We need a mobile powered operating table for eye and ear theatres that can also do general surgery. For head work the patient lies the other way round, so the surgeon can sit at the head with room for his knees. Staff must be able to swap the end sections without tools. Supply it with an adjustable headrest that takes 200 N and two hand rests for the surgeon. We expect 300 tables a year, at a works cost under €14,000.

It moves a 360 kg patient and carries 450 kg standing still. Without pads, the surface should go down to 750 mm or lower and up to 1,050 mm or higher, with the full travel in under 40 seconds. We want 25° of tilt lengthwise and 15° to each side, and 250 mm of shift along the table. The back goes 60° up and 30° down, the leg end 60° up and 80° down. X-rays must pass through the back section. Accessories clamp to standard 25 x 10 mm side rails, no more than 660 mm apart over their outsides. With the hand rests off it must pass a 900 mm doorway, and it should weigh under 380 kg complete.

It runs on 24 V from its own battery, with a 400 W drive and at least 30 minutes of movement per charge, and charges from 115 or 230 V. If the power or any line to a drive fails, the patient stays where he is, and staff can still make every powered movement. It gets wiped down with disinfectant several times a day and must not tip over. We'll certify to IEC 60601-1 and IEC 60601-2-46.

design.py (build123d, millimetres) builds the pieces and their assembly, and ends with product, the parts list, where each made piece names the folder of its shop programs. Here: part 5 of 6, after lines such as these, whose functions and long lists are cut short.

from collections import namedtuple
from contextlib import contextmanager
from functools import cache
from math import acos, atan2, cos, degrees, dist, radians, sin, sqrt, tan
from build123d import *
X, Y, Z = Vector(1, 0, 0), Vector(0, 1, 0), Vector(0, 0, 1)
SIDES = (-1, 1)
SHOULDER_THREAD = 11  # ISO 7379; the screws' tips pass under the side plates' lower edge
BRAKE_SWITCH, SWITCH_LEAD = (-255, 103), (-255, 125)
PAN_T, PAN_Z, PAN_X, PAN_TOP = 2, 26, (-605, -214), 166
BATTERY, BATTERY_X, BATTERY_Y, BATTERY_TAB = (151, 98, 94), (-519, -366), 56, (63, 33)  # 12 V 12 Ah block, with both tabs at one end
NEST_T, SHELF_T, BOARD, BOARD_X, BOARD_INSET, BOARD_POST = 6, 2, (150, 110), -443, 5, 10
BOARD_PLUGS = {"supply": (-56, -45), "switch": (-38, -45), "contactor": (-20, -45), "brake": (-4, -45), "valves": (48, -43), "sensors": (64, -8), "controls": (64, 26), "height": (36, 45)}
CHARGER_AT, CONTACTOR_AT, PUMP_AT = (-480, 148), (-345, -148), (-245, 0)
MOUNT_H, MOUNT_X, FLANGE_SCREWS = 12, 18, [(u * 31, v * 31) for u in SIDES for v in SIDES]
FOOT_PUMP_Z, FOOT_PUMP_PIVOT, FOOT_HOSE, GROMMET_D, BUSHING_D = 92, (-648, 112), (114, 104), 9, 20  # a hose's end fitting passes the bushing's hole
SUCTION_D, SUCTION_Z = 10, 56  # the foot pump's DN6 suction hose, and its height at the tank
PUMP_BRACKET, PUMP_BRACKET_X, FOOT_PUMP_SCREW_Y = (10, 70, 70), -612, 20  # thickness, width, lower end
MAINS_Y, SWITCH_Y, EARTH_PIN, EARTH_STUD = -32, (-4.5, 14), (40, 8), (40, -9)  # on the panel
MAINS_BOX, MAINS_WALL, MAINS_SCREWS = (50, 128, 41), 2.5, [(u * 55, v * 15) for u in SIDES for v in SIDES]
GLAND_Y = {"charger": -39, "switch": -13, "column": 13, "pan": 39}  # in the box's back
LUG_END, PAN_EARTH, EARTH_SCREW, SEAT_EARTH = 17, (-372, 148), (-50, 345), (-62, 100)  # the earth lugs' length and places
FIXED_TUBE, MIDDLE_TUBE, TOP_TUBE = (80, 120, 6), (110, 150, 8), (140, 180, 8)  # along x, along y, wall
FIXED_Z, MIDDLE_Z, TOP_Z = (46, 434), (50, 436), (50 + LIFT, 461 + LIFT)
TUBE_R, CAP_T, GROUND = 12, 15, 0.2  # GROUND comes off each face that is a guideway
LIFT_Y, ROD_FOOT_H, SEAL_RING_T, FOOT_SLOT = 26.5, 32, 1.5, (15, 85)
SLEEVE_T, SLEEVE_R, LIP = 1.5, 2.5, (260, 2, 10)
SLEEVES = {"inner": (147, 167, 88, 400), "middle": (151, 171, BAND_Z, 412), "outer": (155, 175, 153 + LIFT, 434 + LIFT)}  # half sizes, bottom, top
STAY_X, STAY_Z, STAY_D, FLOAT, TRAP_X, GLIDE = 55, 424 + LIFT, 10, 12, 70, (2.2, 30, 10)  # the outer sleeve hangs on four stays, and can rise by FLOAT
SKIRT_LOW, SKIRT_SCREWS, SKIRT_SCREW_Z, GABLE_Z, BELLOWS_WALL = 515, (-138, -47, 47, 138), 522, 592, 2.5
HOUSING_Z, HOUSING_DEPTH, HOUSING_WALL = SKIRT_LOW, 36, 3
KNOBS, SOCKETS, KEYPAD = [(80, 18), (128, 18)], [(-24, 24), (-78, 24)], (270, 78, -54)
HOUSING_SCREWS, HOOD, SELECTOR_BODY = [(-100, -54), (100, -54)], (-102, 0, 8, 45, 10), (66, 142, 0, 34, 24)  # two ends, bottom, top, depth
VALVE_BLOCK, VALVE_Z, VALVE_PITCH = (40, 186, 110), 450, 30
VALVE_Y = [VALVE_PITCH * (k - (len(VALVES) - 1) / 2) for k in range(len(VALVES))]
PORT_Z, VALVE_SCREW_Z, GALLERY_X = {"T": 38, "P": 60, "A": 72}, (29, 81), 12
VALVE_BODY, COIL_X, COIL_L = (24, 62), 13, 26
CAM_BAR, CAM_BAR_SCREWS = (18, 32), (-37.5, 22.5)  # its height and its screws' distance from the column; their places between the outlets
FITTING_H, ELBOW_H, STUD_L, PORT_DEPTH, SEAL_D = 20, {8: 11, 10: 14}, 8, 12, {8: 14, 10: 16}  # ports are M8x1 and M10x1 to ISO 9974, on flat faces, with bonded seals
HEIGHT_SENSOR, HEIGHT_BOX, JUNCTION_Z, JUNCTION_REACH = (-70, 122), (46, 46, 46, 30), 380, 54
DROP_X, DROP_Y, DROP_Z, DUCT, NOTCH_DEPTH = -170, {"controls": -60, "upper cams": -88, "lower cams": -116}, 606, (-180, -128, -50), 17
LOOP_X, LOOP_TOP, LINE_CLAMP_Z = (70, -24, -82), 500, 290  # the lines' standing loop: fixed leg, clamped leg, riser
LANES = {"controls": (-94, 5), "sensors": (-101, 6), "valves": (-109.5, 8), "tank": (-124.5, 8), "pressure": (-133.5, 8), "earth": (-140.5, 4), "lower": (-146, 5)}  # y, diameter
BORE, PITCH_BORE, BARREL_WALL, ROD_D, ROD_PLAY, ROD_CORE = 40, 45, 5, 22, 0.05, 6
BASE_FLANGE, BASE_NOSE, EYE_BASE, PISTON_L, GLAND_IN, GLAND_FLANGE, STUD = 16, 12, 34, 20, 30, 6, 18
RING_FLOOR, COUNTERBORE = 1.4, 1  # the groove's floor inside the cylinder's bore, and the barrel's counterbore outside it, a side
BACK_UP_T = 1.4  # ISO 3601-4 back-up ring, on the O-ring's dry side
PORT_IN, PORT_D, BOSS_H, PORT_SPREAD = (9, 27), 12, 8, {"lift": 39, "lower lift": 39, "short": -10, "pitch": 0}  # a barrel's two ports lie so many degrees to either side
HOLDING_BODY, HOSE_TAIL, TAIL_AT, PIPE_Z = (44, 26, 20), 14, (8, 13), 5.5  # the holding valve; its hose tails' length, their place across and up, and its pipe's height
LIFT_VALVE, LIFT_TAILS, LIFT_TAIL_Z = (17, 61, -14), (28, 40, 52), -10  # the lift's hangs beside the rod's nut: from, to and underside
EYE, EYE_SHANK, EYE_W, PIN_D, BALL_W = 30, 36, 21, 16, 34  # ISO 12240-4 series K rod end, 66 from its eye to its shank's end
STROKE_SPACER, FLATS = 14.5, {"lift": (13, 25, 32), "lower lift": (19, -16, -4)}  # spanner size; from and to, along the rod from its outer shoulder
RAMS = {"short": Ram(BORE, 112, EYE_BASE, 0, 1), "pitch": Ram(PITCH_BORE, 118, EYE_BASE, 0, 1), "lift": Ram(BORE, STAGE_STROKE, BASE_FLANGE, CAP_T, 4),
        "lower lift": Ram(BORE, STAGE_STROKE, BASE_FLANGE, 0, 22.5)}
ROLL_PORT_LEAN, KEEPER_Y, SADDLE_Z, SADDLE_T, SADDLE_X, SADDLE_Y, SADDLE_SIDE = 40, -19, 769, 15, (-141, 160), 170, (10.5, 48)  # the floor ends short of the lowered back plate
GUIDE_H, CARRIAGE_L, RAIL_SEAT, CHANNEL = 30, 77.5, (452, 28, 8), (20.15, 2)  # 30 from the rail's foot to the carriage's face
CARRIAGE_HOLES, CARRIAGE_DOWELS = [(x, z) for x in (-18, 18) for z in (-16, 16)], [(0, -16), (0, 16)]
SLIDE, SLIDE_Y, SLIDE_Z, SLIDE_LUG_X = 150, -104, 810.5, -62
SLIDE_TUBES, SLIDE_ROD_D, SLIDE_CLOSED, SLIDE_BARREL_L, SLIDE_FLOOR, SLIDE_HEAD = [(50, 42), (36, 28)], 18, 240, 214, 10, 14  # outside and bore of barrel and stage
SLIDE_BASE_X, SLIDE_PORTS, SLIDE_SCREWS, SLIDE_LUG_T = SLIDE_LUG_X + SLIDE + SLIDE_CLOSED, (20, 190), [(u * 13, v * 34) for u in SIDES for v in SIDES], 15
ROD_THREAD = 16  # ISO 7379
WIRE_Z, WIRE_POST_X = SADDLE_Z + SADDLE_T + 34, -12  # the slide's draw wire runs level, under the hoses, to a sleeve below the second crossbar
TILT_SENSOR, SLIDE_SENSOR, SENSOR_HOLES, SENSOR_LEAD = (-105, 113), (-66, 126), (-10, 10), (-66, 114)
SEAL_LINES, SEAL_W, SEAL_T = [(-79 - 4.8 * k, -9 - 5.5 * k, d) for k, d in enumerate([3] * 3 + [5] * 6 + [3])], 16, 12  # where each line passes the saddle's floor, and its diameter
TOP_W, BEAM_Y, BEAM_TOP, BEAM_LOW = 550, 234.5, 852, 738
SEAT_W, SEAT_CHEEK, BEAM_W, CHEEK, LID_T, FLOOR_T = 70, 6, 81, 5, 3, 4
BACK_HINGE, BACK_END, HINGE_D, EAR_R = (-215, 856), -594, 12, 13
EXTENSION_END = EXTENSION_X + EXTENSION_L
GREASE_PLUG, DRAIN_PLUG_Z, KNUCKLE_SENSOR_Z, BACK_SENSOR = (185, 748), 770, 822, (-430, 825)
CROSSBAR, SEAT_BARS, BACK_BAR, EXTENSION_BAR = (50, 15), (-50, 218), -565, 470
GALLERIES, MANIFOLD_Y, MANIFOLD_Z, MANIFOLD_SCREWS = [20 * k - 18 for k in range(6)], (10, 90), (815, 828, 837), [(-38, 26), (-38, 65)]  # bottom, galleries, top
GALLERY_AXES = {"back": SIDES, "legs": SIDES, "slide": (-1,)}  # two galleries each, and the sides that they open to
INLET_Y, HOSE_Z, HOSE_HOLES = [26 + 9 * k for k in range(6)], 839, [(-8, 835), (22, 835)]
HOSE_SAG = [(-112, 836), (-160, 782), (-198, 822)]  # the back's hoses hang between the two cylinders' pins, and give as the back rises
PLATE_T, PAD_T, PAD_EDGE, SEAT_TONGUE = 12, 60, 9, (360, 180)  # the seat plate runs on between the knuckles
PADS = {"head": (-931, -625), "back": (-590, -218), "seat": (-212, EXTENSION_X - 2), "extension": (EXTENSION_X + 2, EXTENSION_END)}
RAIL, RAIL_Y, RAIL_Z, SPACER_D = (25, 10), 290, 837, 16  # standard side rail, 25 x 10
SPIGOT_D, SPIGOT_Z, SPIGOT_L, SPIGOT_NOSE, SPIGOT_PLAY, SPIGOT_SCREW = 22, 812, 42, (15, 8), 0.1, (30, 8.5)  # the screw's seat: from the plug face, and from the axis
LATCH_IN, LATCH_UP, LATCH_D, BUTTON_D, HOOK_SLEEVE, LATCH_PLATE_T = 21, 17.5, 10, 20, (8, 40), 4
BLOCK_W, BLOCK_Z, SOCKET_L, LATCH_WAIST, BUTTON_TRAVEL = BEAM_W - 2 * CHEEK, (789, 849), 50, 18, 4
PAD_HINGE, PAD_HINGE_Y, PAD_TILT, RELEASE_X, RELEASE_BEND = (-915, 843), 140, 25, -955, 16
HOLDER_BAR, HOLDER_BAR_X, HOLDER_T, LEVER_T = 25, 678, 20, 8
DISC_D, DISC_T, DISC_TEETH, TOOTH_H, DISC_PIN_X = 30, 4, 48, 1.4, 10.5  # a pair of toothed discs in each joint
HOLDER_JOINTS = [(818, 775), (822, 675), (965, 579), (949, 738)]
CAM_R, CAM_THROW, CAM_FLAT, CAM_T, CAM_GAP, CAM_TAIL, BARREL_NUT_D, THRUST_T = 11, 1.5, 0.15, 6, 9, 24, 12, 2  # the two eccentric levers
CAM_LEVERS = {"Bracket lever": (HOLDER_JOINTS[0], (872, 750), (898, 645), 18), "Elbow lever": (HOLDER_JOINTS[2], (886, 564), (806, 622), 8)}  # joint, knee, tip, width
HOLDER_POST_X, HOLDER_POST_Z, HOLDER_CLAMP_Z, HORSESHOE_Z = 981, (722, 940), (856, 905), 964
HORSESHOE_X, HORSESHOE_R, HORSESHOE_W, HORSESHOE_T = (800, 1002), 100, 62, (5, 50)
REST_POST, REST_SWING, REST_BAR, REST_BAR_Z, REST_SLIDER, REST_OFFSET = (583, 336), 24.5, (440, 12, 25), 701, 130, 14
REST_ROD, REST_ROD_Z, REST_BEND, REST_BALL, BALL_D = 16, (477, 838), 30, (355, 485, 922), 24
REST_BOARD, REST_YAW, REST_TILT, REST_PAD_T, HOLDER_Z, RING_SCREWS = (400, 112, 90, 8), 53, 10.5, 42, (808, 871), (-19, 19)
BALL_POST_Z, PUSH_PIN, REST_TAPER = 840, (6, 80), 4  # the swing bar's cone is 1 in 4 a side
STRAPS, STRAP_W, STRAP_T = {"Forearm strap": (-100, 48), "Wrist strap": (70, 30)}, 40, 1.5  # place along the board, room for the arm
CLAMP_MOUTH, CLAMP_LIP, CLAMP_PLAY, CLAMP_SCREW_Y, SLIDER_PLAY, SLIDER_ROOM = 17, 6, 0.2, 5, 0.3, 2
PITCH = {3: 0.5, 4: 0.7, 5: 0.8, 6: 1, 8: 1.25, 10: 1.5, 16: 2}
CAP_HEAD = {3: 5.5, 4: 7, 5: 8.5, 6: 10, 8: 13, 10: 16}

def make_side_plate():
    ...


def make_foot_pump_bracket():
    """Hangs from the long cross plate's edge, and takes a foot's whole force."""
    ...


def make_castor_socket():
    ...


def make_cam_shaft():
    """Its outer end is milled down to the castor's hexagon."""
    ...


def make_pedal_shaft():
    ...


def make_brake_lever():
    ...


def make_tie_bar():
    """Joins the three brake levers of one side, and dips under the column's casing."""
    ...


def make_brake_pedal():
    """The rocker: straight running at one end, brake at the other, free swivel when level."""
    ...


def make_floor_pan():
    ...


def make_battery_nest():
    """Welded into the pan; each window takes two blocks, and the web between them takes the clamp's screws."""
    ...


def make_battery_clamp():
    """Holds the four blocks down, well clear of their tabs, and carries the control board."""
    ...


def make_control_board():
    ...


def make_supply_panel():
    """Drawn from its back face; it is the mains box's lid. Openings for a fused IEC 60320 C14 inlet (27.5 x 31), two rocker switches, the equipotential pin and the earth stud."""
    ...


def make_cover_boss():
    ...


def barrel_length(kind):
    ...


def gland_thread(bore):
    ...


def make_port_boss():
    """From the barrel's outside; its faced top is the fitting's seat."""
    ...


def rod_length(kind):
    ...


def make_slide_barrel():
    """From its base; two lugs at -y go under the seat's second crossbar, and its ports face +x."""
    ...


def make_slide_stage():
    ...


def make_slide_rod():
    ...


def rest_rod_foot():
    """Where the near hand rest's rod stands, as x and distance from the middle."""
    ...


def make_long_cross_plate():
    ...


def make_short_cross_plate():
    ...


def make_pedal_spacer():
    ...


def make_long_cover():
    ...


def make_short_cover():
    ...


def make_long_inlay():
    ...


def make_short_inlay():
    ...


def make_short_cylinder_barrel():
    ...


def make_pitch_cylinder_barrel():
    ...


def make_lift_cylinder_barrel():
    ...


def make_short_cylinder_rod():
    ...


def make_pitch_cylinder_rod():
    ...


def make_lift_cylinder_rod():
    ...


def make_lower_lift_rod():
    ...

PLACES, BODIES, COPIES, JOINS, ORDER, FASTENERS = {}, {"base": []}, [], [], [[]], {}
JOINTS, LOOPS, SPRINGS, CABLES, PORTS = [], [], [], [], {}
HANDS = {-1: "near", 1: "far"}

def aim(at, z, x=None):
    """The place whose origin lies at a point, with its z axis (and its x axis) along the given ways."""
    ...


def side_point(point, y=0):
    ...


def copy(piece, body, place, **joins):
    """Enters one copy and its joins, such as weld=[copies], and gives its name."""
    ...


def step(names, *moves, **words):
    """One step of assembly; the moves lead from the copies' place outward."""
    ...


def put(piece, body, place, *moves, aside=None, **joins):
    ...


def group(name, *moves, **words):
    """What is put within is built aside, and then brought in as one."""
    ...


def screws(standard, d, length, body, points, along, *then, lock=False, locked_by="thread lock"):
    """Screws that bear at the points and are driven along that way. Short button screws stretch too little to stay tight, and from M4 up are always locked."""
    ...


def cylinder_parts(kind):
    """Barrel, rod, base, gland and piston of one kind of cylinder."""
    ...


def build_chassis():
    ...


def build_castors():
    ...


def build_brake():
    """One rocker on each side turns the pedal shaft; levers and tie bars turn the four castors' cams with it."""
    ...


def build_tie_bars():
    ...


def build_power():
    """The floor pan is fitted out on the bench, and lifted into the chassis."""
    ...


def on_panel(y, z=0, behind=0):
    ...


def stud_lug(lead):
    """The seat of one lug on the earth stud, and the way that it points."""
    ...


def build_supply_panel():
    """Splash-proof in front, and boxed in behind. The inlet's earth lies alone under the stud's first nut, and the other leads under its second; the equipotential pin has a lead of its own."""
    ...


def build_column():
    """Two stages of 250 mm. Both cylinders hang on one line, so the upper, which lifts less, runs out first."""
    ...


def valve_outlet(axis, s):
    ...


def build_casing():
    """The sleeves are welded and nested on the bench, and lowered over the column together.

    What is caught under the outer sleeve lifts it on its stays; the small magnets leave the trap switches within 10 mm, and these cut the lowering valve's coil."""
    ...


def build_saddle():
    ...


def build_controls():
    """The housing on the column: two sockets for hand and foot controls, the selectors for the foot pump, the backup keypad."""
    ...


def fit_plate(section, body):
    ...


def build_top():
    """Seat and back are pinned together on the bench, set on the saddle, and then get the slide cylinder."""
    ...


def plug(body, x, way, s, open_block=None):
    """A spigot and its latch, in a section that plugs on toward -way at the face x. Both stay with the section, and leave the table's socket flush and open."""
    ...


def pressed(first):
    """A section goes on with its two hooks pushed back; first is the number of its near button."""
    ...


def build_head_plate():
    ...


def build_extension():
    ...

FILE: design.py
def build_head_holder():
    """Four lap joints, each with a pair of toothed discs. A stud is fast in the far link, and a lever on it draws the teeth into mesh.
    The two short levers are nuts, and turn all round; the two long ones are eccentrics, and lift away from the links."""
    a, b, c, d = HOLDER_JOINTS
    step_y, face = HOLDER_T + 2 * DISC_T, HOLDER_T / 2

    def clamp(point, far, lever, grip=2 * HOLDER_T):
        near = far - grip - 2 * DISC_T
        put(f"Hexagon screw M8x{grip + 20} with thread lock", "legs", aim(side_point(point, far), Y), Y * (grip + 30))
        put("Washer M8", "legs", aim(side_point(point, near), -Y), Y * -30)
        put(lever, "legs", Pos(side_point(point, near - 1.6 - LEVER_T / 2)), Y * -30)

    def eccentric(far, lever):
        point, knee, *_ = CAM_LEVERS[lever]
        near, along = far - 2 * HOLDER_T - 2 * DISC_T, (side_point(knee) - side_point(point)).normalized()
        pivot = side_point(point, near - THRUST_T - CAM_R - CAM_THROW + CAM_FLAT)
        place = aim(pivot, along.cross(Y), along)
        put("Hexagon screw M8x70 with thread lock", "legs", aim(side_point(point, far), Y), Y * 80)
        put("Thrust washer", "legs", aim(side_point(point, near), -Y), Y * -30)
        with group(lever.lower(), Y * -30):
            arm = put(lever, "legs", Pos(pivot))
            for s in SIDES:
                put("Lever cam", "legs", place * Pos(0, 0, s * (CAM_GAP + CAM_T) / 2), along.cross(Y) * (s * 20), weld=arm)
            put("Barrel nut", "legs", place, along.cross(Y) * 30)

    def discs(point, y, way):
        """From a link's face at y, toward the next link."""
        for back, facing in ((y, way), (y + way * 2 * DISC_T, -way)):
            put("Toothed disc", "legs", aim(side_point(point, back), Y * facing, X), Y * (way * 30))

    with group("head holder", X * 80, aside=pressed(5)):
        crossbar = put("Adapter bar", "legs", Pos(HOLDER_BAR_X, 0, BLOCK_Z[0] - HOLDER_BAR / 2))
        put("Holder beam", "legs", Pos(side_point(a)), X * 40, weld=crossbar)
        blocks = [put("Adapter block", "legs", Pos(EXTENSION_END, s * BEAM_Y, SPIGOT_Z), Z * 40, weld=crossbar) for s in SIDES]
        for s, open_block in zip(SIDES, blocks):
            plug("legs", EXTENSION_END, 1, s, open_block)
        discs(a, face, 1)
        put("Holder drop link", "legs", Pos(side_point(a, step_y)), Y * 40)
        discs(b, step_y - face, -1)
        put("Holder lower link", "legs", Pos(side_point(b)), Y * -8, Z * -60)
        eccentric(step_y + face, "Bracket lever")
        clamp(b, step_y + face, "Post lever")
        discs(c, -face, -1)
        put("Holder upper link", "legs", Pos(side_point(c, -step_y)), Y * -40)
        eccentric(face, "Elbow lever")
        discs(d, face - step_y, 1)
        with group("holder post", Y * 40):
            post = put("Holder post", "legs", Pos(HOLDER_POST_X, 0, HOLDER_POST_Z[0]))
            put("Holder lug", "legs", Pos(side_point(d, -5)), X * -40, weld=post)
        clamp(d, 0, "Post lever", HOLDER_T + 10)
        put("Holder clamp", "legs", Pos(HOLDER_POST_X, 0, HOLDER_CLAMP_Z[0]), Z * 100)
        stud = screws("ISO4026", 8, 30, "legs", [(HOLDER_POST_X, -37.97, HOLDER_CLAMP_Z[1])], Y)
        put("Pad lever", "legs", Pos(HOLDER_POST_X, -34.5, HOLDER_CLAMP_Z[1]), Y * -30, weld=stud)
        plate = put("Horseshoe plate", "legs", Pos(HOLDER_POST_X, 0, HORSESHOE_Z), Z * 30)
        screws("ISO10642", 5, 16, "legs", [(HOLDER_POST_X, s * 15, HORSESHOE_Z + HORSESHOE_T[0]) for s in SIDES], -Z)
        put("Horseshoe pad", "legs", Pos(HOLDER_POST_X, 0, HORSESHOE_Z + HORSESHOE_T[0]), Z * 60, glue=plate)
    step([copy("Star knob", "legs", aim((EXTENSION_END - LATCH_IN, s * BEAM_Y, SPIGOT_Z - (SPIGOT_D - SPIGOT_PLAY) / 2 - 22), -Z)) for s in SIDES], Z * -40)


def tommy(piece, at, out, bar_way):
    place = aim(at, out, bar_way)
    with group(f"tommy screw at {round(at.X)}, {round(at.Y)}", out * 60):
        screw = put(piece, "legs", place)
        for x, way in ((-24, -1), (98, 1)):
            put("Ball knob", "legs", aim((place * Pos(x, 0, 12)).position, bar_way * way), bar_way * (way * 30), press=screw)


def build_hand_rest(s):
    swing, yaw, tilt = radians(REST_SWING), radians(REST_YAW), radians(REST_TILT)
    along, out = Vector(-cos(swing), s * sin(swing), 0), Vector(sin(swing), s * cos(swing), 0)
    hub, ball = Vector(REST_POST[0], s * REST_POST[1], REST_BAR_Z), Vector(REST_BALL[0], s * REST_BALL[1], REST_BALL[2])
    foot, slider = Vector(rest_rod_foot()[0], s * rest_rod_foot()[1], REST_ROD_Z[0]), hub + along * REST_SLIDER
    toward, pin_foot = Vector(ball.X - foot.X, ball.Y - foot.Y, 0).normalized(), ball.Z + BALL_D / 2 - PUSH_PIN[1]
    with group(f"{HANDS[s]} hand rest", X * 420):
        clamp = put("Rail clamp", "legs", Pos(hub.X, s * RAIL_Y, RAIL_Z) * Rot(0, 0, 90 - 90 * s))
        put("Rest post", "legs", Pos(hub.X, hub.Y, RAIL_Z - 23), Z * -60, weld=clamp)
        with group(f"{HANDS[s]} swing bar", Z * -90):
            eye = put("Rest hub", "legs", Pos(hub))
            put("Rest bar", "legs", aim(hub + along * (22.5 + REST_BAR[0] / 2), Z, along), along * 40, weld=eye)
        put("Rest cone", "legs", Pos(hub - Z * 42), Z * -40)
        put("Rest lever", "legs", aim(hub - Z * (42 + LEVER_T), Z, -X), Z * -30)
        put("Rest slider", "legs", aim(slider, Z, out.cross(Z)), along * 360)
        with group(f"{HANDS[s]} rest rod", Z * 280):
            rod = put("Rest rod", "legs", aim(foot, Z, toward))
            holder = put("Rest holder", "legs", aim((ball.X, ball.Y, HOLDER_Z[0]), Z, -toward), toward * 30, weld=rod)
        tommy("Tommy screw M8x14", slider + out * (REST_OFFSET + REST_ROD / 2 + 14), out, -Z)
        way = Vector(-cos(yaw) * cos(tilt), s * sin(yaw) * cos(tilt), sin(tilt))
        up = way.cross(Z.cross(way)).normalized()
        with group(f"{HANDS[s]} hand board", Z * 80):
            put("Ball post", "legs", Pos(ball.X, ball.Y, BALL_POST_Z), glue=holder)  # retaining compound
            step([copy("Ball ring", "legs", aim(ball, up, way))], Z * -110, turn={"at": list(ball), "axis": list(up.cross(Z).normalized()), "angle": REST_TILT})
            put("Push pin", "legs", Pos(ball.X, ball.Y, pin_foot), Z * 100)
            board = put("Rest board", "legs", aim(ball + up * (BALL_D / 2), up, way), up * 30)
            screws("ISO4762", 5, 30, "legs", [ball + up.cross(way) * y - up * 10 for y in RING_SCREWS], up)
            put("Rest pad", "legs", aim(ball + up * (BALL_D / 2 + REST_BOARD[3]), up, way), up * 60, glue=board)
            step([copy(strap, "legs", aim(ball + up * (BALL_D / 2), up, way), tie=board) for strap in STRAPS], in_place="tied")
        tommy("Tommy screw M8x50", Vector(ball.X, ball.Y, pin_foot - 50), -Z, -X)
    put("Clamp knob", "legs", aim((hub.X, s * (RAIL_Y + CLAMP_SCREW_Y), RAIL_Z - RAIL[0] / 2 - 50), -Z), Z * -20, X * 80)


# ---------------------------------------------------------------- cables and hoses

RED, BLACK, GREY, EARTH, HOSE = "red plastic", "black plastic", "grey plastic", "#7ab648 plastic", "black rubber"
TOP_RUN = SADDLE_Z + SADDLE_T + 6  # the height at which the lines lie on the saddle


def cable(diameter, finish, *way):
    """A line through corners (x, y, z), or (x, y, z, radius); a body's name holds for the corners after it."""
    corners, through = [], []
    for item in way:
        if isinstance(item, str):
            body = item
        else:
            corners.append((body, Vector(*tuple(item)[:3]), (*item, 3.3 * diameter)[3]))
    runs = [(b[1] - a[1]).normalized() for a, b in zip(corners, corners[1:])]
    for (body, at, radius), before, after in zip(corners, runs[:1] + runs, runs + runs[-1:]):
        reach = radius * tan(acos(min(1, before.dot(after))) / 2)
        for point, run in ((at - before * reach, before), (at + after * reach, after)):
            if not through or dist(through[-1][1], tuple(point)) > 1:
                through.append([body, [round(v, 1) for v in point], [round(v, 3) for v in run]])
    CABLES.append({"d": diameter, "finish": finish, "through": through})


def from_board(plug, height):
    x, y = BOARD_PLUGS[plug]
    return (BOARD_X + x, y, PAN_Z + PAN_T + BATTERY[2] + SHELF_T + BOARD_POST + 1.6), (BOARD_X + x, y, height)


def battery_tab(end, pole):
    """The free plus (1) or minus (-1) tab of the pack toward that end. The two packs face away from each other, so like poles lie on opposite sides."""
    return Vector(BATTERY_X[end > 0] + end * BATTERY_TAB[0], end * pole * (BATTERY_Y + BATTERY_TAB[1]), PAN_Z + PAN_T + BATTERY[2] + 6)


def through_gland(lead):
    return on_panel(GLAND_Y[lead], 0, MAINS_BOX[0] - 14), on_panel(GLAND_Y[lead], 0, MAINS_BOX[0] + 42)


def from_stud(lead):
    """The end of a lug's barrel, and a point behind it."""
    at, way = stud_lug(lead)
    end = at + way * LUG_END - X * 2.1
    return end, end + way * 1.5 - X * 8

def lay_base_wiring():
    (cx, cy), (px, _) = CONTACTOR_AT, PUMP_AT
    (first_plus, second_plus), (first_minus, second_minus) = ([battery_tab(end, pole) for end in SIDES] for pole in (1, -1))
    cable(5, RED, "base", first_plus - Vector(0, 3, 3), (first_plus.X, cy + 6, first_plus.Z - 3), (cx, cy + 6, first_plus.Z - 3), (cx, cy + 6, 83))
    cable(5, RED, "base", second_plus, second_plus + Z * 28, (second_plus.X - 6, -110, second_plus.Z + 28), (cx + 14, cy + 14, 125), (cx + 14, cy + 14, 83))
    cable(5, RED, "base", (cx + 21, cy + 12, 78), (px - 62, cy + 12, 78), (px - 52, -120, 78), (px - 36, -120, 78))
    cable(5, BLACK, "base", first_minus, first_minus + Z * 28, (first_minus.X, -122, first_minus.Z + 28), (-470, -122, 136), (px, -122, 136), (px, -122, 116))
    cable(5, BLACK, "base", second_minus + Vector(4, 0, -3), (px - 40, second_minus.Y, second_minus.Z - 3), (px, second_minus.Y, 140), (px, second_minus.Y, 116))
    cable(3, RED, "base", *from_board("supply", 160), (-540, -132, 146), (cx - 14, cy + 14, 112), (cx - 14, cy + 14, 83))
    start, turn = (Vector(point) + X * 4.2 for point in from_board("supply", 168))
    cable(3, BLACK, "base", start, turn, (-556, first_minus.Y, turn.Z), (-556, first_minus.Y, first_minus.Z), first_minus + Vector(4, 0, -1))
    cable(3.5, GREY, "base", *from_board("contactor", 164), (-490, -142, 158), (-470, -142, 70), (cx - 21, -142, 70))
    for x, tab, finish in ((-420, second_plus, RED), (-540, first_minus, BLACK)):
        cable(3, finish, "base", (x, 135, 90), (x, 135, tab.Z - 3), (tab.X, 120, tab.Z - 3), tab + Vector(0, 3, -3))
    (x, low), high = BRAKE_SWITCH, SWITCH_LEAD[1]
    cable(3, GREY, "base", (x, -183.5, low), (x, -197, low), (x, -197, high), (x, -142, high), (x - 30, -138, 176), (-480, -138, 176), *from_board("brake", 176)[::-1])
    cable(3.5, GREY, "base", *from_board("height", 178), (-300, 8, 178), (-220, 8, 160), (-188, 14, 124), (-188, HEIGHT_SENSOR[1], 65), (HEIGHT_SENSOR[0] - HEIGHT_BOX[0] / 2, HEIGHT_SENSOR[1], 65))
    (mains, main), tabs = SWITCH_Y, 15.1
    cable(4, GREY, "base", on_panel(MAINS_Y, 0, 20), on_panel(MAINS_Y, 0, 36), on_panel(mains, -4, 36), on_panel(mains, -4, tabs))
    cable(5, GREY, "base", on_panel(mains, 4, tabs), on_panel(mains - 4, 8, 26), *through_gland("charger"), (225, 140, 150), (175, 142, 52), (130, 160, 52), (CHARGER_AT[0] + 78, 160, 52))
    cable(4, GREY, "base", on_panel(main, 0, tabs), on_panel(main - 4, 4, 24), *through_gland("switch"), (233, 120, 140), (165, 132, 52), (115, 151, 52), (-300, 151, 52), (-330, 140, 186), (-520, 90, 186),
          *from_board("switch", 186)[::-1])
    cable(3, EARTH, "base", on_panel(MAINS_Y, -7, 20), on_panel(MAINS_Y, -14, 31), on_panel(4, -14, 26), *from_stud("inlet")[::-1])
    y, z = EARTH_PIN[0] + LUG_END, EARTH_PIN[1]
    cable(3, EARTH, "base", from_stud("pin")[0], on_panel(y - 19, z - 3, 22), on_panel(y - 22, z - 3, 42), on_panel(y + 1, z, 42), on_panel(y, z, 2.8))
    cable(3, EARTH, "base", *from_stud("pan"), *through_gland("pan"), (232, 146, 136), (188, 147, 49), (126, 155.5, 49), (-330, 155.5, 49),
          (-342, PAN_EARTH[1], PAN_Z + PAN_T + 2.8), (PAN_EARTH[0] + LUG_END, PAN_EARTH[1], PAN_Z + PAN_T + 2.8))
    side, z = FOOT_HOSE  # the foot pump delivers to the gear pump's block, and draws from low in the tank
    cable(5, HOSE, "base", (-628, -32, z), (-628, -side, z), (px - 52, -side, z), (px - 52, -side, 140), (px - 52, -12, 140), (px - 17, -12, 140), (px - 17, -12, 118))
    cable(SUCTION_D, HOSE, "base", (-628, 32, z), (-628, side, z), (px - 140, side, z), (px - 75, side, SUCTION_Z), (px - 41, side, SUCTION_Z))
    cable(1, "steel", "base", (HEIGHT_SENSOR[0] + 12, HEIGHT_SENSOR[1] + 12, FIXED_Z[0] + HEIGHT_BOX[2]), "column", (-STAY_X, HEIGHT_SENSOR[1] + 12, STAY_Z - STAY_D / 2 - 1))


def standing_loop(lane, start, *end):
    """Up from the column's foot, over and down through the line clamp, and up again along the top stage."""
    (y, diameter), (fixed, clamped, riser) = LANES[lane], LOOP_X
    wide, tight, low = (fixed - clamped) / 2, (clamped - riser) / 2, LINE_CLAMP_Z - 10 - (clamped - riser) / 2
    finish = {"tank": HOSE, "pressure": HOSE, "lower": HOSE, "earth": EARTH}.get(lane, GREY)
    cable(diameter, finish, "base", *start, (fixed, y, 52), "middle sleeve", (fixed, y, LOOP_TOP, wide), (clamped, y, LOOP_TOP, wide), "column", (clamped, y, low, tight), (riser, y, low, tight), *end)


def lay_column_lines():
    riser, back = LOOP_X[2], -TOP_TUBE[0] / 2
    for k, lane in enumerate(("controls", "sensors", "valves")):
        y, z = LANES[lane][0], JUNCTION_Z + 14 * (k - 1)
        standing_loop(lane, [*from_board(lane, 196 - 3 * k), (-320, y, 196 - 3 * k), (-192, y, 140), (-192, y, 52)], (riser, y, z), (riser, -46, z))
    for lane, gallery, height, aside in (("tank", "T", 104, 0), ("pressure", "P", 86, 30)):
        y, z, face = LANES[lane][0], VALVE_Z + PORT_Z[gallery], -VALVE_BLOCK[1] / 2 - ELBOW_H[10] / 2 - 1
        standing_loop(lane, [(PUMP_AT[0] + 38, 0, height), (-179, 0, height), (-179, y, height), (-125, y, 52)], (riser, y, z - 90), (riser - aside, face, z - 45), (riser - aside / 5, face, z - 7))
    y = LANES["earth"][0]
    (x, z), wall = EARTH_SCREW, -TOP_TUBE[1] / 2 - 2.8
    standing_loop("earth", [*from_stud("column"), *through_gland("column"), (226, -130, 140), (170, y, 52)], (riser, y, z - 16), (riser - 18, y, z), (riser - 18, wall, z), (x - LUG_END, wall, z))
    front, middle = back - VALVE_BLOCK[0] - VALVE_BODY[0], VALVE_Z + VALVE_BLOCK[2] / 2
    for y in VALVE_Y:
        cable(3, GREY, "column", (back - 30, 0.55 * y, JUNCTION_Z + 30), (back - 30, 0.55 * y, 421), (front - 5, y, 421), (front - 5, y, middle - 12), (front, y, middle))
    over = VALVE_Z + VALVE_BLOCK[2] + FITTING_H + 17
    for s, (end, _), y in zip(SIDES, PORTS["pitch"][::-1], (-110, -102)):
        at = valve_outlet("pitch", s)
        cable(5, HOSE, "column", at, (at.X, at.Y, over), (at.X + 16, y, over), (end.X, y, over), "pitch barrel", end + Z * 35, end)
    for s, (end, _) in zip(SIDES, sorted(PORTS["roll"], key=lambda port: -port[0].Y)):
        at = valve_outlet("roll", s)
        cable(5, HOSE, "column", at, (at.X, at.Y, over), (at.X + 4, end.Y + 2, over), (end.X, end.Y, over), "roll barrel", end)
    z = TOP_Z[1] + CAP_T + 4
    *feeds, onward = [Vector(-HOLDING_BODY[1] / 2 - HOSE_TAIL, LIFT_Y - y, TOP_Z[1] + FLATS["lift"][2] + LIFT_TAIL_Z) for y in LIFT_TAILS]
    for s, end in zip(SIDES, feeds):
        at = valve_outlet("lift", s)
        cable(5, HOSE, "column", at, at + Z * 15, (at.X - 8, end.Y, z - 35), (at.X - 8, end.Y, z), (-45, end.Y, z), end)
    y, low = LANES["lower"][0], FIXED_Z[0] - 8
    standing_loop("lower", [(5, -LIFT_Y, low), (FOOT_SLOT[1] - 16, -LIFT_Y, low), (FOOT_SLOT[1] + 8, -LIFT_Y, 54), (FOOT_SLOT[1] + 16, -110, 54), (FOOT_SLOT[1] + 16, y, 52)],
                  (riser, y, z - 20), (riser, -60, z), (-60, onward.Y, z), onward)
    for (upper, _), (lower, _) in zip(PORTS["lift"], PORTS["lower lift"]):  # both barrels ride together, so steel pipes join them
        way = (lower - upper).normalized()
        cable(5, "zinc steel", "middle stage", upper + way * 6, lower - way * 6)
    inside = -SLEEVES["outer"][0] - BELLOWS_WALL - 6
    socket = lambda k: (inside - 5, -SOCKETS[k][0], HOUSING_Z + SOCKETS[k][1])
    drop = lambda x, y, end: [(x, y, DROP_Z), "outer sleeve", (DROP_X, y, DROP_Z), (DROP_X, y, end)]
    y, x = DROP_Y["controls"], front - 4.5
    cable(4.5, GREY, "column", (back - 38, -30, JUNCTION_Z), (x, -30, JUNCTION_Z), (x, y, JUNCTION_Z + 35), *drop(x, y, HOUSING_Z + 24), socket(0))
    # The selectors' two control cables, each a sheath with a pair of pull wires
    x, reach, head = back - VALVE_BLOCK[0] - COIL_X, VALVE_BODY[1] / 2 + COIL_L + 0.5, HOUSING_Z + SELECTOR_BODY[3]
    cable(4.5, BLACK, "column", (x, DROP_Y["upper cams"], middle + reach + CAM_BAR[0]), *drop(x, DROP_Y["upper cams"], head))
    low = middle - reach - CAM_BAR[0] / 2
    cable(4.5, BLACK, "column", (x, -VALVE_BLOCK[1] / 2, low), (x, DROP_Y["lower cams"], low), (front, DROP_Y["lower cams"], middle), *drop(front, DROP_Y["lower cams"], head))
    cable(3, GREY, "outer sleeve", socket(0), (inside + 2, 51, HOUSING_Z + 24), socket(1))
    cable(3, GREY, "outer sleeve", socket(1), (inside + 2, 60, HOUSING_Z - 10), (inside, 0, HOUSING_Z + KEYPAD[2]), (inside - 18, 0, HOUSING_Z + KEYPAD[2]))
    y, face = SLEEVES["outer"][1] - SLEEVE_T - 22, 2 - back
    half = [(TRAP_X, y, STAY_Z), (TRAP_X, 125, STAY_Z), (face, 80, STAY_Z), (face, 80, 430)]  # it passes the pitch cylinder low down, where that hardly swings
    cable(3, GREY, "column", *half, *((x, -v, z) for x, v, z in half[::-1]))
    cable(3, GREY, "column", (TRAP_X, -y, STAY_Z + 2), (TRAP_X, -132, STAY_Z + 11), (-112, -132, STAY_Z + 11), (-112, -132, JUNCTION_Z), (back - 30, -70, JUNCTION_Z), (back - 30, -46, JUNCTION_Z))


def through_joints(k, start, back):
    """An S under the saddle gives for pitch and roll; on the saddle a U lying flat gives for the slide. k: the line's place in the saddle's seal."""
    x, lane, diameter = SEAL_LINES[k]
    z, bend = SADDLE_Z + SADDLE_T + 3.3 * diameter, (back - lane) / 2
    apex = 170 + bend
    return ["column", *start, (x, 96, 648), "cross", (x, 96, 705), (x, lane, 738), "saddle", (x, lane, z), (x + 40, lane, TOP_RUN), (apex, lane, TOP_RUN, bend), "seat", (apex, back, TOP_RUN, bend)]


def lay_top_lines():
    low, middle, _ = MANIFOLD_Z
    outlets = dict(zip(SIDES, (MANIFOLD_Y[0] - FITTING_H, MANIFOLD_Y[1] + FITTING_H)))
    for k, (axis, s) in enumerate((axis, s) for axis in GALLERY_AXES for s in SIDES):
        at, x, y = valve_outlet(axis, s), GALLERIES[k], INLET_Y[k]
        cable(5, HOSE, *through_joints(k + 3, [at, at + Z * 14, (SEAL_LINES[k + 3][0], at.Y + 20, 626)], y), (x + 62, y, TOP_RUN), (x + 20, y, low - PIPE_Z), (x + 7, y, low - PIPE_Z))
    for s, outlet in outlets.items():
        y, hand = s * BEAM_Y, HANDS[s]
        across = lambda x, hole: ["seat", (x, outlet, middle), (x, outlet + s * 12, middle), (hole, s * 150, HOSE_Z), (hole, s * (BEAM_Y - 24), HOSE_Z)]
        for x, u, side, (end, along) in zip(GALLERIES, SIDES, (s, -s), sorted(PORTS[f"{hand} back"], key=lambda port: -s * port[0].Y)):
            hole = HOSE_HOLES[0][0] + u * 3
            cable(5, HOSE, *across(x, hole)[:-1], (hole, y + side * 20, HOSE_Z), *(side_point(at, y + side * 20) for at in HOSE_SAG), "back", (BACK_HINGE[0] - 10, y + side * 22, 822),
                  *([(-300, y + 14, 824)] if side > 0 else [(-262, y - 14, 830), (-300, y + 4, 836)]), f"{hand} back barrel", end + along * 40, end)
        for x, u, (end, _) in zip(GALLERIES[2:], SIDES, sorted(PORTS[f"{hand} leg"], key=lambda port: -s * port[0].Y)):
            hole = HOSE_HOLES[1][0] + u * 3
            cable(5, HOSE, *across(x, hole)[:-1], (hole, end.Y, HOSE_Z), f"{hand} leg barrel", end)
    for x, (end, _) in zip(GALLERIES[4:], sorted(PORTS["slide"], key=lambda port: port[0].Z)):
        cable(5, HOSE, "seat", (x, outlets[-1], middle), (x, end.Y, middle), (x + 60, end.Y, end.Z), end)
    start = lambda k, x: [(-84 - 5 * k, 46, JUNCTION_Z - 12), (-84 - 5 * k, 150, JUNCTION_Z - 12), (x, 150, 470), (x, 150, 610)]
    top, side = SADDLE_Z + SADDLE_T, BEAM_Y - SEAT_W / 2 - 11.5
    ends = [(-1, [(-190, -side, 836), "back", (-250, -180, 815), (BACK_SENSOR[0] + 17, -189, 828)])]
    ends += [(s, [(-70, s * side, 833), (262, s * side, 833), "legs", (305, s * side, 828), (322, s * 196, 818), (335, s * 198, 816)]) for s in SIDES]
    for k, (s, end) in enumerate(ends):
        x, y = -112 + 6 * k, 12 + 4.2 * k
        cable(3, GREY, *through_joints(k, start(k, SEAL_LINES[k][0]), y), (x, y, TOP_RUN), (x, y, 841), (x, s * side, 841), *end)
    (x, z), wall, under = EARTH_SCREW, TOP_TUBE[1] / 2 + 2.8, BEAM_TOP - CROSSBAR[1] - 2.8
    bond = [(x - LUG_END, wall, z), (-118, wall, z), (-118, 157, z + 20), (-118, 157, 590), (SEAL_LINES[-1][0], 140, 630)]
    cable(3, EARTH, *through_joints(len(SEAL_LINES) - 1, bond, 80), (-30, 80, TOP_RUN), (-30, SEAT_EARTH[1], 806), (-30, SEAT_EARTH[1], under), (SEAT_EARTH[0] + LUG_END, SEAT_EARTH[1], under))
    for k, end in enumerate(((TILT_SENSOR[0], TILT_SENSOR[1] - 12, SADDLE_Z - 10), (*SENSOR_LEAD, top))):
        cable(3, GREY, "column", *start(3 + k, -104 - 5 * k), "cross", (-104 - 5 * k, 130, 660), (-104 - 5 * k, 40 + 10 * k, 700), "saddle", (*end[:2], 735), end)
    cable(1, "steel", "saddle", (SLIDE_SENSOR[0] + 21, SLIDE_SENSOR[1], WIRE_Z), "seat", (SEAT_BARS[1] + WIRE_POST_X - CAP_HEAD[5] / 2, SLIDE_SENSOR[1], WIRE_Z))


def build_table():
    """Enters every copy, from the base outward, and gives the barrel and rod that drive each axis."""
    build_chassis()
    build_castors()
    build_brake()
    build_power()
    build_supply_panel()
    drives = build_column()
    build_tie_bars()
    build_casing()
    build_saddle()
    build_controls()
    drives |= build_top()
    plates = {"seat": fit_plate("seat", "seat"), "back": fit_plate("back", "back"), "head": build_head_plate(), "extension": build_extension()}
    for s in SIDES:
        build_hand_rest(s)
    build_head_holder()
    for section, body in (("head", "head pad"), ("back", "back"), ("seat", "seat"), ("extension", "legs")):
        put(f"{section.capitalize()} pad", body, Pos(PADS[section][0], 0, BEAM_TOP + PLATE_T), Z * 80, glue=plates[section])  # a gel strip that peels off
    lay_base_wiring()
    lay_column_lines()
    lay_top_lines()
    return drives


# ---------------------------------------------------------------- materials and bought parts

STAINLESS, PAINTED, PLATED, CHROMED = ("stainless steel 304", "stainless steel"), ("structural steel S355", "grey paint"), ("structural steel S355", "zinc steel"), ("mild steel S235", "chrome")
ALUMINIUM, BRONZE, ACETAL = ("aluminium 6061-T6", "aluminium"), ("phosphor bronze", "bronze"), ("acetal (POM)", "white plastic")
BLACKENED, ROD, STAINLESS_420 = ("structural steel S355", "blackened steel"), ("steel C45", "chrome"), ("stainless steel 420", "stainless steel")
COVER, LAMINATE, FOAM = ("ABS", "#c9cacd plastic"), ("phenolic laminate", "#55585e plastic"), ("foam", "#3a3e40 plastic")
MADE = {
    "Side plate": PAINTED, "Long cross plate": PAINTED, "Short cross plate": PAINTED, "Castor socket": PAINTED, "Foot pump bracket": PAINTED, "Cam shaft": STAINLESS,
    "Pedal shaft": ("alloy steel 42CrMo4", "zinc steel"), "Brake lever": PLATED, "Tie bar": STAINLESS, "Brake pedal": ALUMINIUM, "Pedal spacer": ACETAL,
    "Floor pan": STAINLESS, "Battery nest": STAINLESS, "Battery clamp": ("stainless steel 304", "grey paint"), "Control board": ("FR4", "green plastic"),
    "Supply panel": STAINLESS, "Long cover": COVER, "Short cover": COVER, "Long inlay": STAINLESS, "Short inlay": STAINLESS, "Cover boss": COVER,
    "Short cylinder barrel": BLACKENED, "Pitch cylinder barrel": BLACKENED, "Lift cylinder barrel": BLACKENED, "Port boss": BLACKENED,
    "Short cylinder rod": ROD, "Pitch cylinder rod": ROD, "Lift cylinder rod": ROD, "Lower lift rod": ROD, "Rod foot": BLACKENED,
    "Cylinder base": BLACKENED, "Eye base": BLACKENED, "Pitch cylinder base": BLACKENED, "Gland": PLATED, "Flange gland": PLATED, "Pitch gland": PLATED,
    "Piston": ALUMINIUM, "Pitch piston": ALUMINIUM, "Stroke spacer": ALUMINIUM, "Column foot": BLACKENED, "Fixed stage": BLACKENED,
    "Middle stage": BLACKENED, "Top stage": BLACKENED, "Middle cap": BLACKENED, "Top cap": BLACKENED, "Sliding block": BRONZE, "Line bracket": BLACKENED,
    "Block shim": STAINLESS, "Pitch lug": BLACKENED, "Roll lug": PAINTED, "Cylinder lug": BLACKENED, "Cross": PLATED, "Valve block": ALUMINIUM, "Line jaw": ACETAL,
    "Inner sleeve": STAINLESS, "Middle sleeve": STAINLESS, "Outer sleeve": STAINLESS, "Sleeve lip": STAINLESS, "Sleeve stay": STAINLESS,
    "Bellows": ("rubber CR", "black rubber"), "Bellows frame": STAINLESS, "Control housing": ("ABS", "#222226 plastic"), "Housing post": STAINLESS,
    "Selector knob": ALUMINIUM, "Saddle floor": PAINTED, "Saddle side": PAINTED, "Slide lug": PAINTED, "Saddle seal": ("silicone", "grey rubber"), "Carriage shim": STAINLESS, "Rail seat": STAINLESS,
    "Inner seat cheek": STAINLESS, "Outer seat cheek": STAINLESS,
    "Seat crossbar": STAINLESS, "Distribution block": ALUMINIUM, "Crosshead track": STAINLESS, "Seat floor": STAINLESS, "Seat lid": STAINLESS,
    "Seat pin spacer": ACETAL, "Back pin spacer": ACETAL, "Crosshead shoe": BRONZE, "Leg knuckle": STAINLESS, "Leg link": STAINLESS_420,
    "Inner back cheek": STAINLESS, "Outer back cheek": STAINLESS, "Crossbar": STAINLESS, "Socket block": STAINLESS, "Socket liner": BRONZE, "Back lid": STAINLESS, "Back floor": STAINLESS,
    "Back end plate": STAINLESS, "Inner extension cheek": STAINLESS, "Outer extension cheek": STAINLESS, "Latch block": STAINLESS, "Latch plate": STAINLESS, "Extension lid": STAINLESS,
    "Extension floor": STAINLESS, "Spigot": STAINLESS_420, "Latch hook": STAINLESS_420, "Release button": ("brass C360", "brass"), "Button spring": STAINLESS, "Plug block": STAINLESS,
    "Head arm": STAINLESS, "Tip bar": STAINLESS, "Gas spring lug": STAINLESS, "Release bar": STAINLESS, "Head plate": LAMINATE, "Head pad": FOAM,
    "Back plate": LAMINATE, "Back pad": FOAM, "Seat plate": LAMINATE, "Seat pad": FOAM, "Extension plate": LAMINATE, "Extension pad": FOAM, "Seat rail": STAINLESS,
    "Short rail": STAINLESS, "Knuckle rail": STAINLESS, "End rail": STAINLESS, "Rail spacer 15": STAINLESS, "Rail spacer 20": STAINLESS, "Rail spacer 27": STAINLESS,
    "Adapter bar": STAINLESS, "Adapter block": STAINLESS, "Holder beam": STAINLESS, "Holder drop link": ALUMINIUM, "Holder lower link": ALUMINIUM, "Holder upper link": ALUMINIUM,
    "Bracket lever": STAINLESS, "Elbow lever": STAINLESS, "Lever cam": STAINLESS, "Post lever": STAINLESS, "Pad lever": STAINLESS, "Holder post": STAINLESS, "Holder lug": STAINLESS,
    "Holder clamp": ALUMINIUM, "Horseshoe plate": ALUMINIUM, "Horseshoe pad": ("foam", "#27306e plastic"), "Rail clamp": CHROMED, "Rest post": CHROMED,
    "Rest hub": STAINLESS, "Rest bar": STAINLESS, "Rest cone": STAINLESS, "Rest lever": STAINLESS, "Rest slider": CHROMED, "Rest rod": STAINLESS,
    "Rest holder": STAINLESS, "Ball post": STAINLESS_420, "Push pin": STAINLESS_420, "Ball ring": ALUMINIUM, "Rest board": ALUMINIUM, "Rest pad": FOAM,
}

CASTOR = "central-lock twin castor 125 mm with cam detent"
POWER_UNIT = "hydraulic power unit: motor 24 V 400 W, gear pump 1.15 l/min, relief valve 180 bar, tank 1.3 l"
FOOT_PUMP = "hydraulic foot pump with return spring"
SWIVEL = "wide-angle spherical rod end, 16 mm bore, M16, with thread lock"
SELECTOR = "twin rotary remote head for pull-pull control cables, seven detents each"
TELESCOPE = "double-acting two-stage telescopic hydraulic cylinder, bores 42 and 28, rod 18, stroke 300, 250 bar, with mounting lugs"
COUNTERBALANCE = "miniature double counterbalance valve on an M8x1 hollow bolt, set to 230 bar, pilot ratio 3, leak-free, with bonded seals"
GUIDE = "profile rail guide size 20 with carriage blocks"
GAS_SPRING = "rigid-locking gas spring 10/22, 300 N, locks to 3 kN, with release head and lever"
RATCHET_HINGE = "ratchet hinge 25 N m in steps of 5 degrees, let go at its 25 degree stop"
FOR_STAINLESS = {"material": "stainless steel 420", "finish": "stainless steel"}  # self-clinching parts of the hardened kind that is sold for stainless sheet


def male(d, start, end, pitch=None):
    return {"male": True, "d": d, "pitch": pitch or PITCH[d], "from": [0, 0, start], "to": [0, 0, end]}


def female(d, start, run, pitch=None):
    return {"male": False, "d": d, "pitch": pitch or PITCH[d], "from": list(start), "to": list(Vector(start) + run)}


def sold(name, finish, grams, *threads):
    return {"bought": name, "finish": finish, "grams": grams, **({"threads": list(threads)} if threads else {})}


def seal(name, grams):
    return {**sold(name, "#2f6fb0 plastic", grams), "material": "TPU"}


BOUGHT = {
    "Castor stem": sold(CASTOR, "steel", 450),
    "Castor cam": sold(CASTOR, "steel", 40),
    "Castor housing": sold(CASTOR, "#a9abae plastic", 700),
    "Castor wheels": sold(CASTOR, "#b4b5b8 plastic", 600),
    "Castor tyre": sold(CASTOR, "#333438 rubber", 110),
    "Castor conductive ring": sold(CASTOR, "yellow plastic", 3),
    "Hexagon bush": sold("flanged acetal bush, 12 mm hexagon bore", "black plastic", 5),
    "Shoulder screw 8x6 with thread lock": sold("ISO 7379 shoulder screw 8x6 M6", "steel", 10, male(6, 0, -SHOULDER_THREAD)),
    "Shoulder screw 8x13 with thread lock": sold("ISO 7379 shoulder screw 8x13 M6", "steel", 13, male(6, 0, -SHOULDER_THREAD)),
    "Shoulder screw 12x16 with thread lock": sold("ISO 7379 shoulder screw 12x16 M10", "steel", 37, male(10, 0, -ROD_THREAD)),
    "Clinch nut M4": {"bought": "CLINCH M4", **FOR_STAINLESS},
    "Clinch nut M5": {"bought": "CLINCH M5", **FOR_STAINLESS},
    "Clinch nut M6": {"bought": "CLINCH M6", **FOR_STAINLESS},
    "Standoff M3x12": {"bought": "STANDOFF M3x12", **FOR_STAINLESS},
    "Foot pump": sold(FOOT_PUMP, "aluminium", 700, *(female(6, (PUMP_BRACKET_X - FOOT_PUMP_PIVOT[0], s * FOOT_PUMP_SCREW_Y, FOOT_PUMP_Z - FOOT_PUMP_PIVOT[1]), X * -14) for s in SIDES)),
    "Foot pump pedal": sold(FOOT_PUMP, "stainless steel", 400),
    "Battery": sold("sealed lead-acid battery 12 V 12 Ah", "dark grey plastic", 3800),
    "Charger": sold("medical battery charger 115/230 V to 27.6 V 5 A, fused", "aluminium", 750),
    "Pump contactor": sold("DC contactor 24 V 50 A with 30 A fuse", "black plastic", 220),
    "Gear pump": sold(POWER_UNIT, "aluminium", 1100, *(female(6, (s * MOUNT_X, 0, 0), Z * 10) for s in SIDES)),
    "Pump motor": sold(POWER_UNIT, "black paint", 2700),
    "Oil tank": sold(POWER_UNIT, "white plastic", 1400, *(female(5, (*at, 0), Z * 13) for at in FLANGE_SCREWS)),
    "Rubber mount": sold("rubber-metal buffer 25 x 12, M6 stud and nut", "black rubber", 20, male(6, MOUNT_H, MOUNT_H + 8), female(6, (0, 0, 0), Z * 8)),
    "Brake switch": sold("three-wire PNP inductive proximity switch M8x1, 24 V", "steel", 15, male(8, 0, 26, 1)),
    "Mains inlet": sold("IEC 60320 C14 snap-in mains inlet, fused 2 A, with panel gasket and sprung flap, IP54", "black plastic", 22),
    "Mains box": sold("polycarbonate V0 enclosure 128 x 41 x 50 with rim gasket, IP65", "grey plastic", 85, *(female(3, (0, *at), X * -9) for at in MAINS_SCREWS),
                      *(female(12, (-MAINS_BOX[0], y, 0), X * 5, 1.5) for y in GLAND_Y.values())),
    "Cable gland": {"bought": "GLAND M12"},
    "Earth stud": {"bought": "STUD M6x20", **FOR_STAINLESS},
    "Rocker switch": sold("two-pole snap-in rocker switch 250 V 6 A with silicone boot, IP65", "black plastic", 6),
    "Equipotential pin": sold("DIN 42801 equipotential pin 6 mm, with sealing washer", "nickel", 12, male(6, 0, -10)),
    "Nut M6": {"bought": "ISO4032 M6"},
    "Washer M8": {"bought": "ISO7089 M8"},
    "Pedal washer": sold("ISO 7093 washer M5", "steel", 1.5),
    "Gland ring 40": {"bought": "ORING 37x3"},
    "Gland ring 45": {"bought": "ORING 42x3"},
    **{f"Back-up ring {bore}": {**sold(f"scarf-cut PTFE back-up ring {bore - 2 * RING_FLOOR:g} x {bore + 2 * COUNTERBORE} x {BACK_UP_T}, ISO 3601-4 type T2", "white plastic", 1), "material": "PTFE", "flexible": True} for bore in (BORE, PITCH_BORE)},
    **{f"Piston seal {bore}": seal(f"polyurethane piston seal {bore} x {bore - 11} x 4.2 for an ISO 7425-1 groove, 400 bar", 2) for bore in (BORE, PITCH_BORE)},
    **{f"Piston guide ring {bore}": {**sold(f"split guide ring {bore} x {bore - 3.1} x 3.9 for an ISO 10766 groove", "brown plastic", 2), "material": "PTFE", "flexible": True} for bore in (BORE, PITCH_BORE)},
    "Rod bush": sold("bronze bush 22 x 32 x 12 with oil groove", "bronze", 44),
    "Rod seal": seal("polyurethane U-cup rod seal 22 x 30 x 4.5 for an ISO 5597 groove, 400 bar", 1.5),
    "Wiper": seal("polyurethane wiper 22 x 30 x 4, pressed in", 2),
    "Copper ring": sold("DIN 7603 copper sealing ring 16 x 22 x 1.5", "copper", 2),
    "Expander plug": sold("expander plug 7 mm, 350 bar", "steel", 1),
    "Holding valve": sold(COUNTERBALANCE, "aluminium", 110, male(8, 0, -STUD_L, 1)),
    "Lift holding valve": sold(COUNTERBALANCE + ", offset body", "aluminium", 130, male(8, 0, -STUD_L, 1)),
    "Pipe elbow": sold("swivel elbow M8x1 to ISO 9974 for 5 x 1 steel pipe, 350 bar, with bonded seal", "zinc steel", 12, male(8, 0, -STUD_L, 1)),
    "Slide cylinder barrel": sold(TELESCOPE, "black paint", 1750, *(female(8, (SLIDE_TUBES[0][0] / 2 + BOSS_H, 0, z), X * -10, 1) for z in SLIDE_PORTS),
                                  *(female(8, (y, SLIDE_Z - BEAM_TOP + CROSSBAR[1], SLIDE_BASE_X - SEAT_BARS[1] + x), Y * SLIDE_LUG_T) for x, y in SLIDE_SCREWS)),
    "Slide cylinder stage": sold(TELESCOPE, "chrome", 850),
    "Slide cylinder rod": sold(TELESCOPE, "chrome", 470, female(10, (0, 0, SLIDE_CLOSED - SLIDE_FLOOR), Z * -20)),
    "Hose elbow": sold("swivel elbow M8x1 to ISO 9974 for DN2 hose, with bonded seal", "zinc steel", 12, male(8, 0, -STUD_L, 1)),
    "Hose fitting": sold("straight fitting M8x1 to ISO 9974 for DN2 hose, with bonded seal", "zinc steel", 13, male(8, 0, -STUD_L, 1)),
    "Port plug": sold("DIN 908 screw plug M10x1, with bonded seal", "zinc steel", 8, male(10, 0, -STUD_L, 1)),
    "Rod end": sold("ISO 12240-4 series K rod end, 16 mm bore, M16, with thread lock", "zinc steel", 220, male(16, EYE, EYE + EYE_SHANK)),
    "Swivel rod end": sold(SWIVEL, "zinc steel", 140, male(16, EYE, EYE + EYE_SHANK)),
    "Swivel ball": sold(SWIVEL, "chrome", 90),
    "Cross bush": sold("flanged steel-PTFE bush 25 x 28 x 20", "bronze", 22),
    "Hinge bush": sold("steel-PTFE bush 12 x 14 x 6", "bronze", 2),
    "Knuckle bush": sold("steel-PTFE bush 20 x 23 x 20", "bronze", 15),
    "Crank bush": sold("steel-PTFE bush 16 x 18 x 20", "bronze", 8),
    "Arm bush": sold("steel-PTFE bush 10 x 12 x 12", "bronze", 3),
    "Junction box": sold("junction box with 36 terminals", "grey plastic", 160),
    "Solenoid valve": sold("4/3 solenoid valve, A and B to tank when shut, with override pins, 24 V 8 W, 250 bar", "black paint", 320),
    "Override camshaft": sold("cable-driven override camshaft in its housing, for a bank of six valves", "aluminium", 240),
    "Height sensor": sold("draw-wire potentiometer, 1000 mm, 0 to 5 V", "black plastic", 110),
    "Draw-wire sensor": sold("draw-wire potentiometer, 600 mm, 0 to 5 V", "black plastic", 80),
    "Tilt sensor": sold("two-axis inclination sensor (angle encoder), 0 to 5 V", "black plastic", 25),
    "Control socket": sold("6-pin push-pull panel socket M18 with microswitch, closed while it is empty, IP66", "nickel", 30, male(18, 0, 8, 1)),
    "Socket nut": sold("panel nut M18x1", "nickel", 4, female(18, (0, 0, 0), Z * 3, 1)),
    "Selector head": sold(SELECTOR, "aluminium", 160, *({**male(12, 0, 7, 1), "from": [*at, 0], "to": [*at, 7]} for at in KNOBS)),
    "Selector spindle": sold(SELECTOR, "steel", 3),
    "Selector nut": sold("panel nut M12x1", "nickel", 2, female(12, (0, 0, 0), Z * 3, 1)),
    "Backup keypad": sold("sealed membrane keypad with stop key and charge display, 24 V", "#303034 plastic", 260),
    "Magnet": sold("neodymium disc magnet 10 x 3", "nickel", 1.8),
    "Slide rail": sold(GUIDE, "steel", 1000),
    "Slide carriage": sold(GUIDE, "steel", 300, *(female(5, (x, y, GUIDE_H), Z * -6) for x, y in CARRIAGE_HOLES)),
    "Gas spring": sold(GAS_SPRING, "#55565a paint", 230),
    "Gas spring rod": sold(GAS_SPRING, "chrome", 140),
    "Release lever": sold(GAS_SPRING, "zinc steel", 25),
    "Ratchet hinge": sold(RATCHET_HINGE, "stainless steel", 70),
    "Ratchet hinge leaf": sold(RATCHET_HINGE, "stainless steel", 60, *(female(5, (x, 0, BEAM_TOP - PAD_HINGE[1]), Z * -8) for x in (20, 36))),
    "Star knob": sold("DIN 6336 star knob 56 with M8 stud", "black plastic", 40, male(8, 0, -22)),
    "Clamp knob": sold("stainless star knob 40 with M8x50 stud", "stainless steel", 90, male(8, 0, -50)),
    "Tommy screw M8x14": sold("DIN 6306 tommy screw M8x14", "stainless steel", 85, male(8, 0, -14)),
    "Tommy screw M8x50": sold("DIN 6306 tommy screw M8x50", "stainless steel", 100, male(8, 0, -50)),
    "Shim ring": sold("DIN 988 shim ring 25 x 35, chosen to fit", "steel", 2),
    "Beam bushing": sold("nylon snap bushing for a 20 mm hole in a 6 mm wall, bore 16", "black plastic", 1.2),
    "Pan bushing": sold("nylon snap bushing for a 20 mm hole in a 2 mm wall, bore 16", "black plastic", 0.8),
    "Grommet": sold("nylon snap grommet for a 9 mm hole in a 2 mm wall", "black plastic", 0.2),
    "Sleeve grommet": sold("nylon snap grommet for a 9 mm hole in a 1.5 mm wall", "black plastic", 0.2),
    "Hole plug": sold("ribbed nylon plug for an 8.2 mm hole", "grey plastic", 0.4),
    "Window plug": sold("ribbed nylon plug for a 12 mm hole", "grey plastic", 0.8),
    "Lock washer M6": sold("DIN 6798 toothed lock washer M6", "zinc steel", 0.4),
    "Earth lug": sold("DIN 46234 ring terminal M6, 6 mm2", "nickel", 1.5),
    "Long inlay tape": sold("acrylic foam tape 0.6 mm, die-cut", "grey plastic", 80),
    "Short inlay tape": sold("acrylic foam tape 0.6 mm, die-cut", "grey plastic", 25),
    "Forearm strap": sold("hook-and-loop arm strap 40 x 450", "#26282a rubber", 25),
    "Wrist strap": sold("hook-and-loop arm strap 40 x 400", "#26282a rubber", 22),
    "Throttle fitting": sold("straight fitting M8x1 to ISO 9974 for DN2 hose, with meter-in orifice, free return and bonded seal", "zinc steel", 14, male(8, 0, -STUD_L, 1)),
    "Supply fitting": sold("swivel elbow M10x1 to ISO 9974 for DN4 hose, with bonded seal", "zinc steel", 20, male(10, 0, -STUD_L, 1)),
    "Washer M4": {"bought": "ISO7089 M4"},
    "Fused battery link": sold("insulated battery link with 30 A blade fuse and locking receptacles", "black plastic", 14),
    "Trap switch": sold("reed switch 24 V 1 A with clamp for a 10 mm rod", "black plastic", 6),
    "Trap magnet": {"bought": "MAGNET 8x2"},
    "Sleeve glide": sold("self-adhesive PTFE glide 30 x 10 x 2.2", "white plastic", 1),
    "Thin nut M8x1": {"bought": "ISO4035 M8x1"},
    "Thin nut M16 with thread lock": {"bought": "ISO4035 M16"},
    "Hexagon screw M8x50 with thread lock": {"bought": "ISO4017 M8x50"},
    "Hexagon screw M8x60 with thread lock": {"bought": "ISO4017 M8x60"},
    "Hexagon screw M8x70 with thread lock": {"bought": "ISO4017 M8x70"},
    "Barrel nut": sold("barrel nut M8, 12 x 21, stainless", "stainless steel", 14, female(8, (0, -BARREL_NUT_D / 2, 0), Y * BARREL_NUT_D)),
    "Thrust washer": sold("bronze thrust washer 8.4 x 24 x 2", "bronze", 7),
    "Toothed disc": sold("toothed locking disc 30 mm, 48 teeth, with two locating pins, hardened stainless", "stainless steel", 18),
    "Spring pin 6x16": sold("ISO 8752 heavy slotted spring pin 6x16", "steel", 2.2),
    "Hook sleeve": sold("spacer sleeve 8 x 5.3 x 40, stainless", "stainless steel", 9),
    "Wire sleeve": sold("spacer sleeve 8 x 5.3 x 19, stainless", "stainless steel", 4),

    "Stay collar": sold("slit clamp collar 10 x 20 x 8", "stainless steel", 14),
    "Keeper washer": sold("ISO 7093 washer M6", "steel", 2.8),
    "Hinge washer": sold("brass washer 10.5 x 20 x 1.5", "brass", 2.8),
    "Screw plug": sold("DIN 906 screw plug M18x1.5, with thread lock", "stainless steel", 13, male(18, 0, -8, 1.5)),
    "Ball knob": sold("DIN 319 press-on ball knob 25", "black plastic", 10),
    "Countersunk screw M16x30 with thread lock": sold("ISO 10642 countersunk screw M16x30, 10.9, with thread lock", "steel", 60, male(16, -8.8, -30)),
}

PLANNED_THREADS = {
    **{cylinder_parts(kind)[0]: [female(gland_thread(ram.bore), (0, 0, barrel_length(kind)), Z * -12, 1.5)] for kind, ram in RAMS.items()},
    **{cylinder_parts(kind)[1]: [male(16, -4, -STUD)] + [male(16, rod_length(kind) + 4, rod_length(kind) + STUD)] * (kind == "lower lift") for kind in RAMS},
    **{cylinder_parts(kind)[3]: [male(gland_thread(ram.bore), 18, 27, 1.5)] for kind, ram in RAMS.items()},
    **{cylinder_parts(kind)[4]: [female(16, (0, 0, 0), Z * PISTON_L)] for kind in RAMS},
    "Rod foot": [female(16, (0, 0, ROD_FOOT_H), Z * -STUD)],
    "Top stage": [female(6, (u * STAY_X, s * TOP_TUBE[1] / 2, STAY_Z - TOP_Z[0]), Y * (-s * TOP_TUBE[2])) for u in SIDES for s in SIDES],
    "Sleeve stay": [male(6, -2, -7.5)],
    "Rest post": [male(8, REST_BAR_Z - RAIL_Z + 1, REST_BAR_Z - RAIL_Z - 28)],
    "Rest lever": [female(8, (0, 0, 0), Z * LEVER_T)],
}


def folder(piece):
    return piece.lower().replace(" ", "_")


def copies(piece, shape):
    return [place * shape for place in PLACES[piece]]


if __name__ == "__main__":
    CYLINDERS = build_table()
    assembly = Compound(children=[
        *copies("Side plate", make_side_plate()),  # Side plate
        *copies("Long cross plate", make_long_cross_plate()),  # Long cross plate
        *copies("Short cross plate", make_short_cross_plate()),  # Short cross plate
        *copies("Castor socket", make_castor_socket()),  # Castor socket
        *copies("Foot pump bracket", make_foot_pump_bracket()),  # Foot pump bracket
        *copies("Cam shaft", make_cam_shaft()),  # Cam shaft
        *copies("Pedal shaft", make_pedal_shaft()),  # Pedal shaft
        *copies("Brake lever", make_brake_lever()),  # Brake lever
        *copies("Tie bar", make_tie_bar()),  # Tie bar
        *copies("Brake pedal", make_brake_pedal()),  # Brake pedal
        *copies("Pedal spacer", make_pedal_spacer()),  # Pedal spacer
        *copies("Floor pan", make_floor_pan()),  # Floor pan
        *copies("Battery nest", make_battery_nest()),  # Battery nest
        *copies("Battery clamp", make_battery_clamp()),  # Battery clamp
        *copies("Control board", make_control_board()),  # Control board
        *copies("Supply panel", make_supply_panel()),  # Supply panel
        *copies("Long cover", make_long_cover()),  # Long cover
        *copies("Short cover", make_short_cover()),  # Short cover
        *copies("Long inlay", make_long_inlay()),  # Long inlay
        *copies("Short inlay", make_short_inlay()),  # Short inlay
        *copies("Cover boss", make_cover_boss()),  # Cover boss
        *copies("Short cylinder barrel", make_short_cylinder_barrel()),  # Short cylinder barrel
        *copies("Pitch cylinder barrel", make_pitch_cylinder_barrel()),  # Pitch cylinder barrel
        *copies("Lift cylinder barrel", make_lift_cylinder_barrel()),  # Lift cylinder barrel
        *copies("Slide cylinder barrel", make_slide_barrel()),  # Slide cylinder barrel
        *copies("Slide cylinder stage", make_slide_stage()),  # Slide cylinder stage
        *copies("Port boss", make_port_boss()),  # Port boss
        *copies("Short cylinder rod", make_short_cylinder_rod()),  # Short cylinder rod
        *copies("Pitch cylinder rod", make_pitch_cylinder_rod()),  # Pitch cylinder rod
        *copies("Lift cylinder rod", make_lift_cylinder_rod()),  # Lift cylinder rod
        *copies("Lower lift rod", make_lower_lift_rod()),  # Lower lift rod
        *copies("Slide cylinder rod", make_slide_rod()),  # Slide cylinder rod
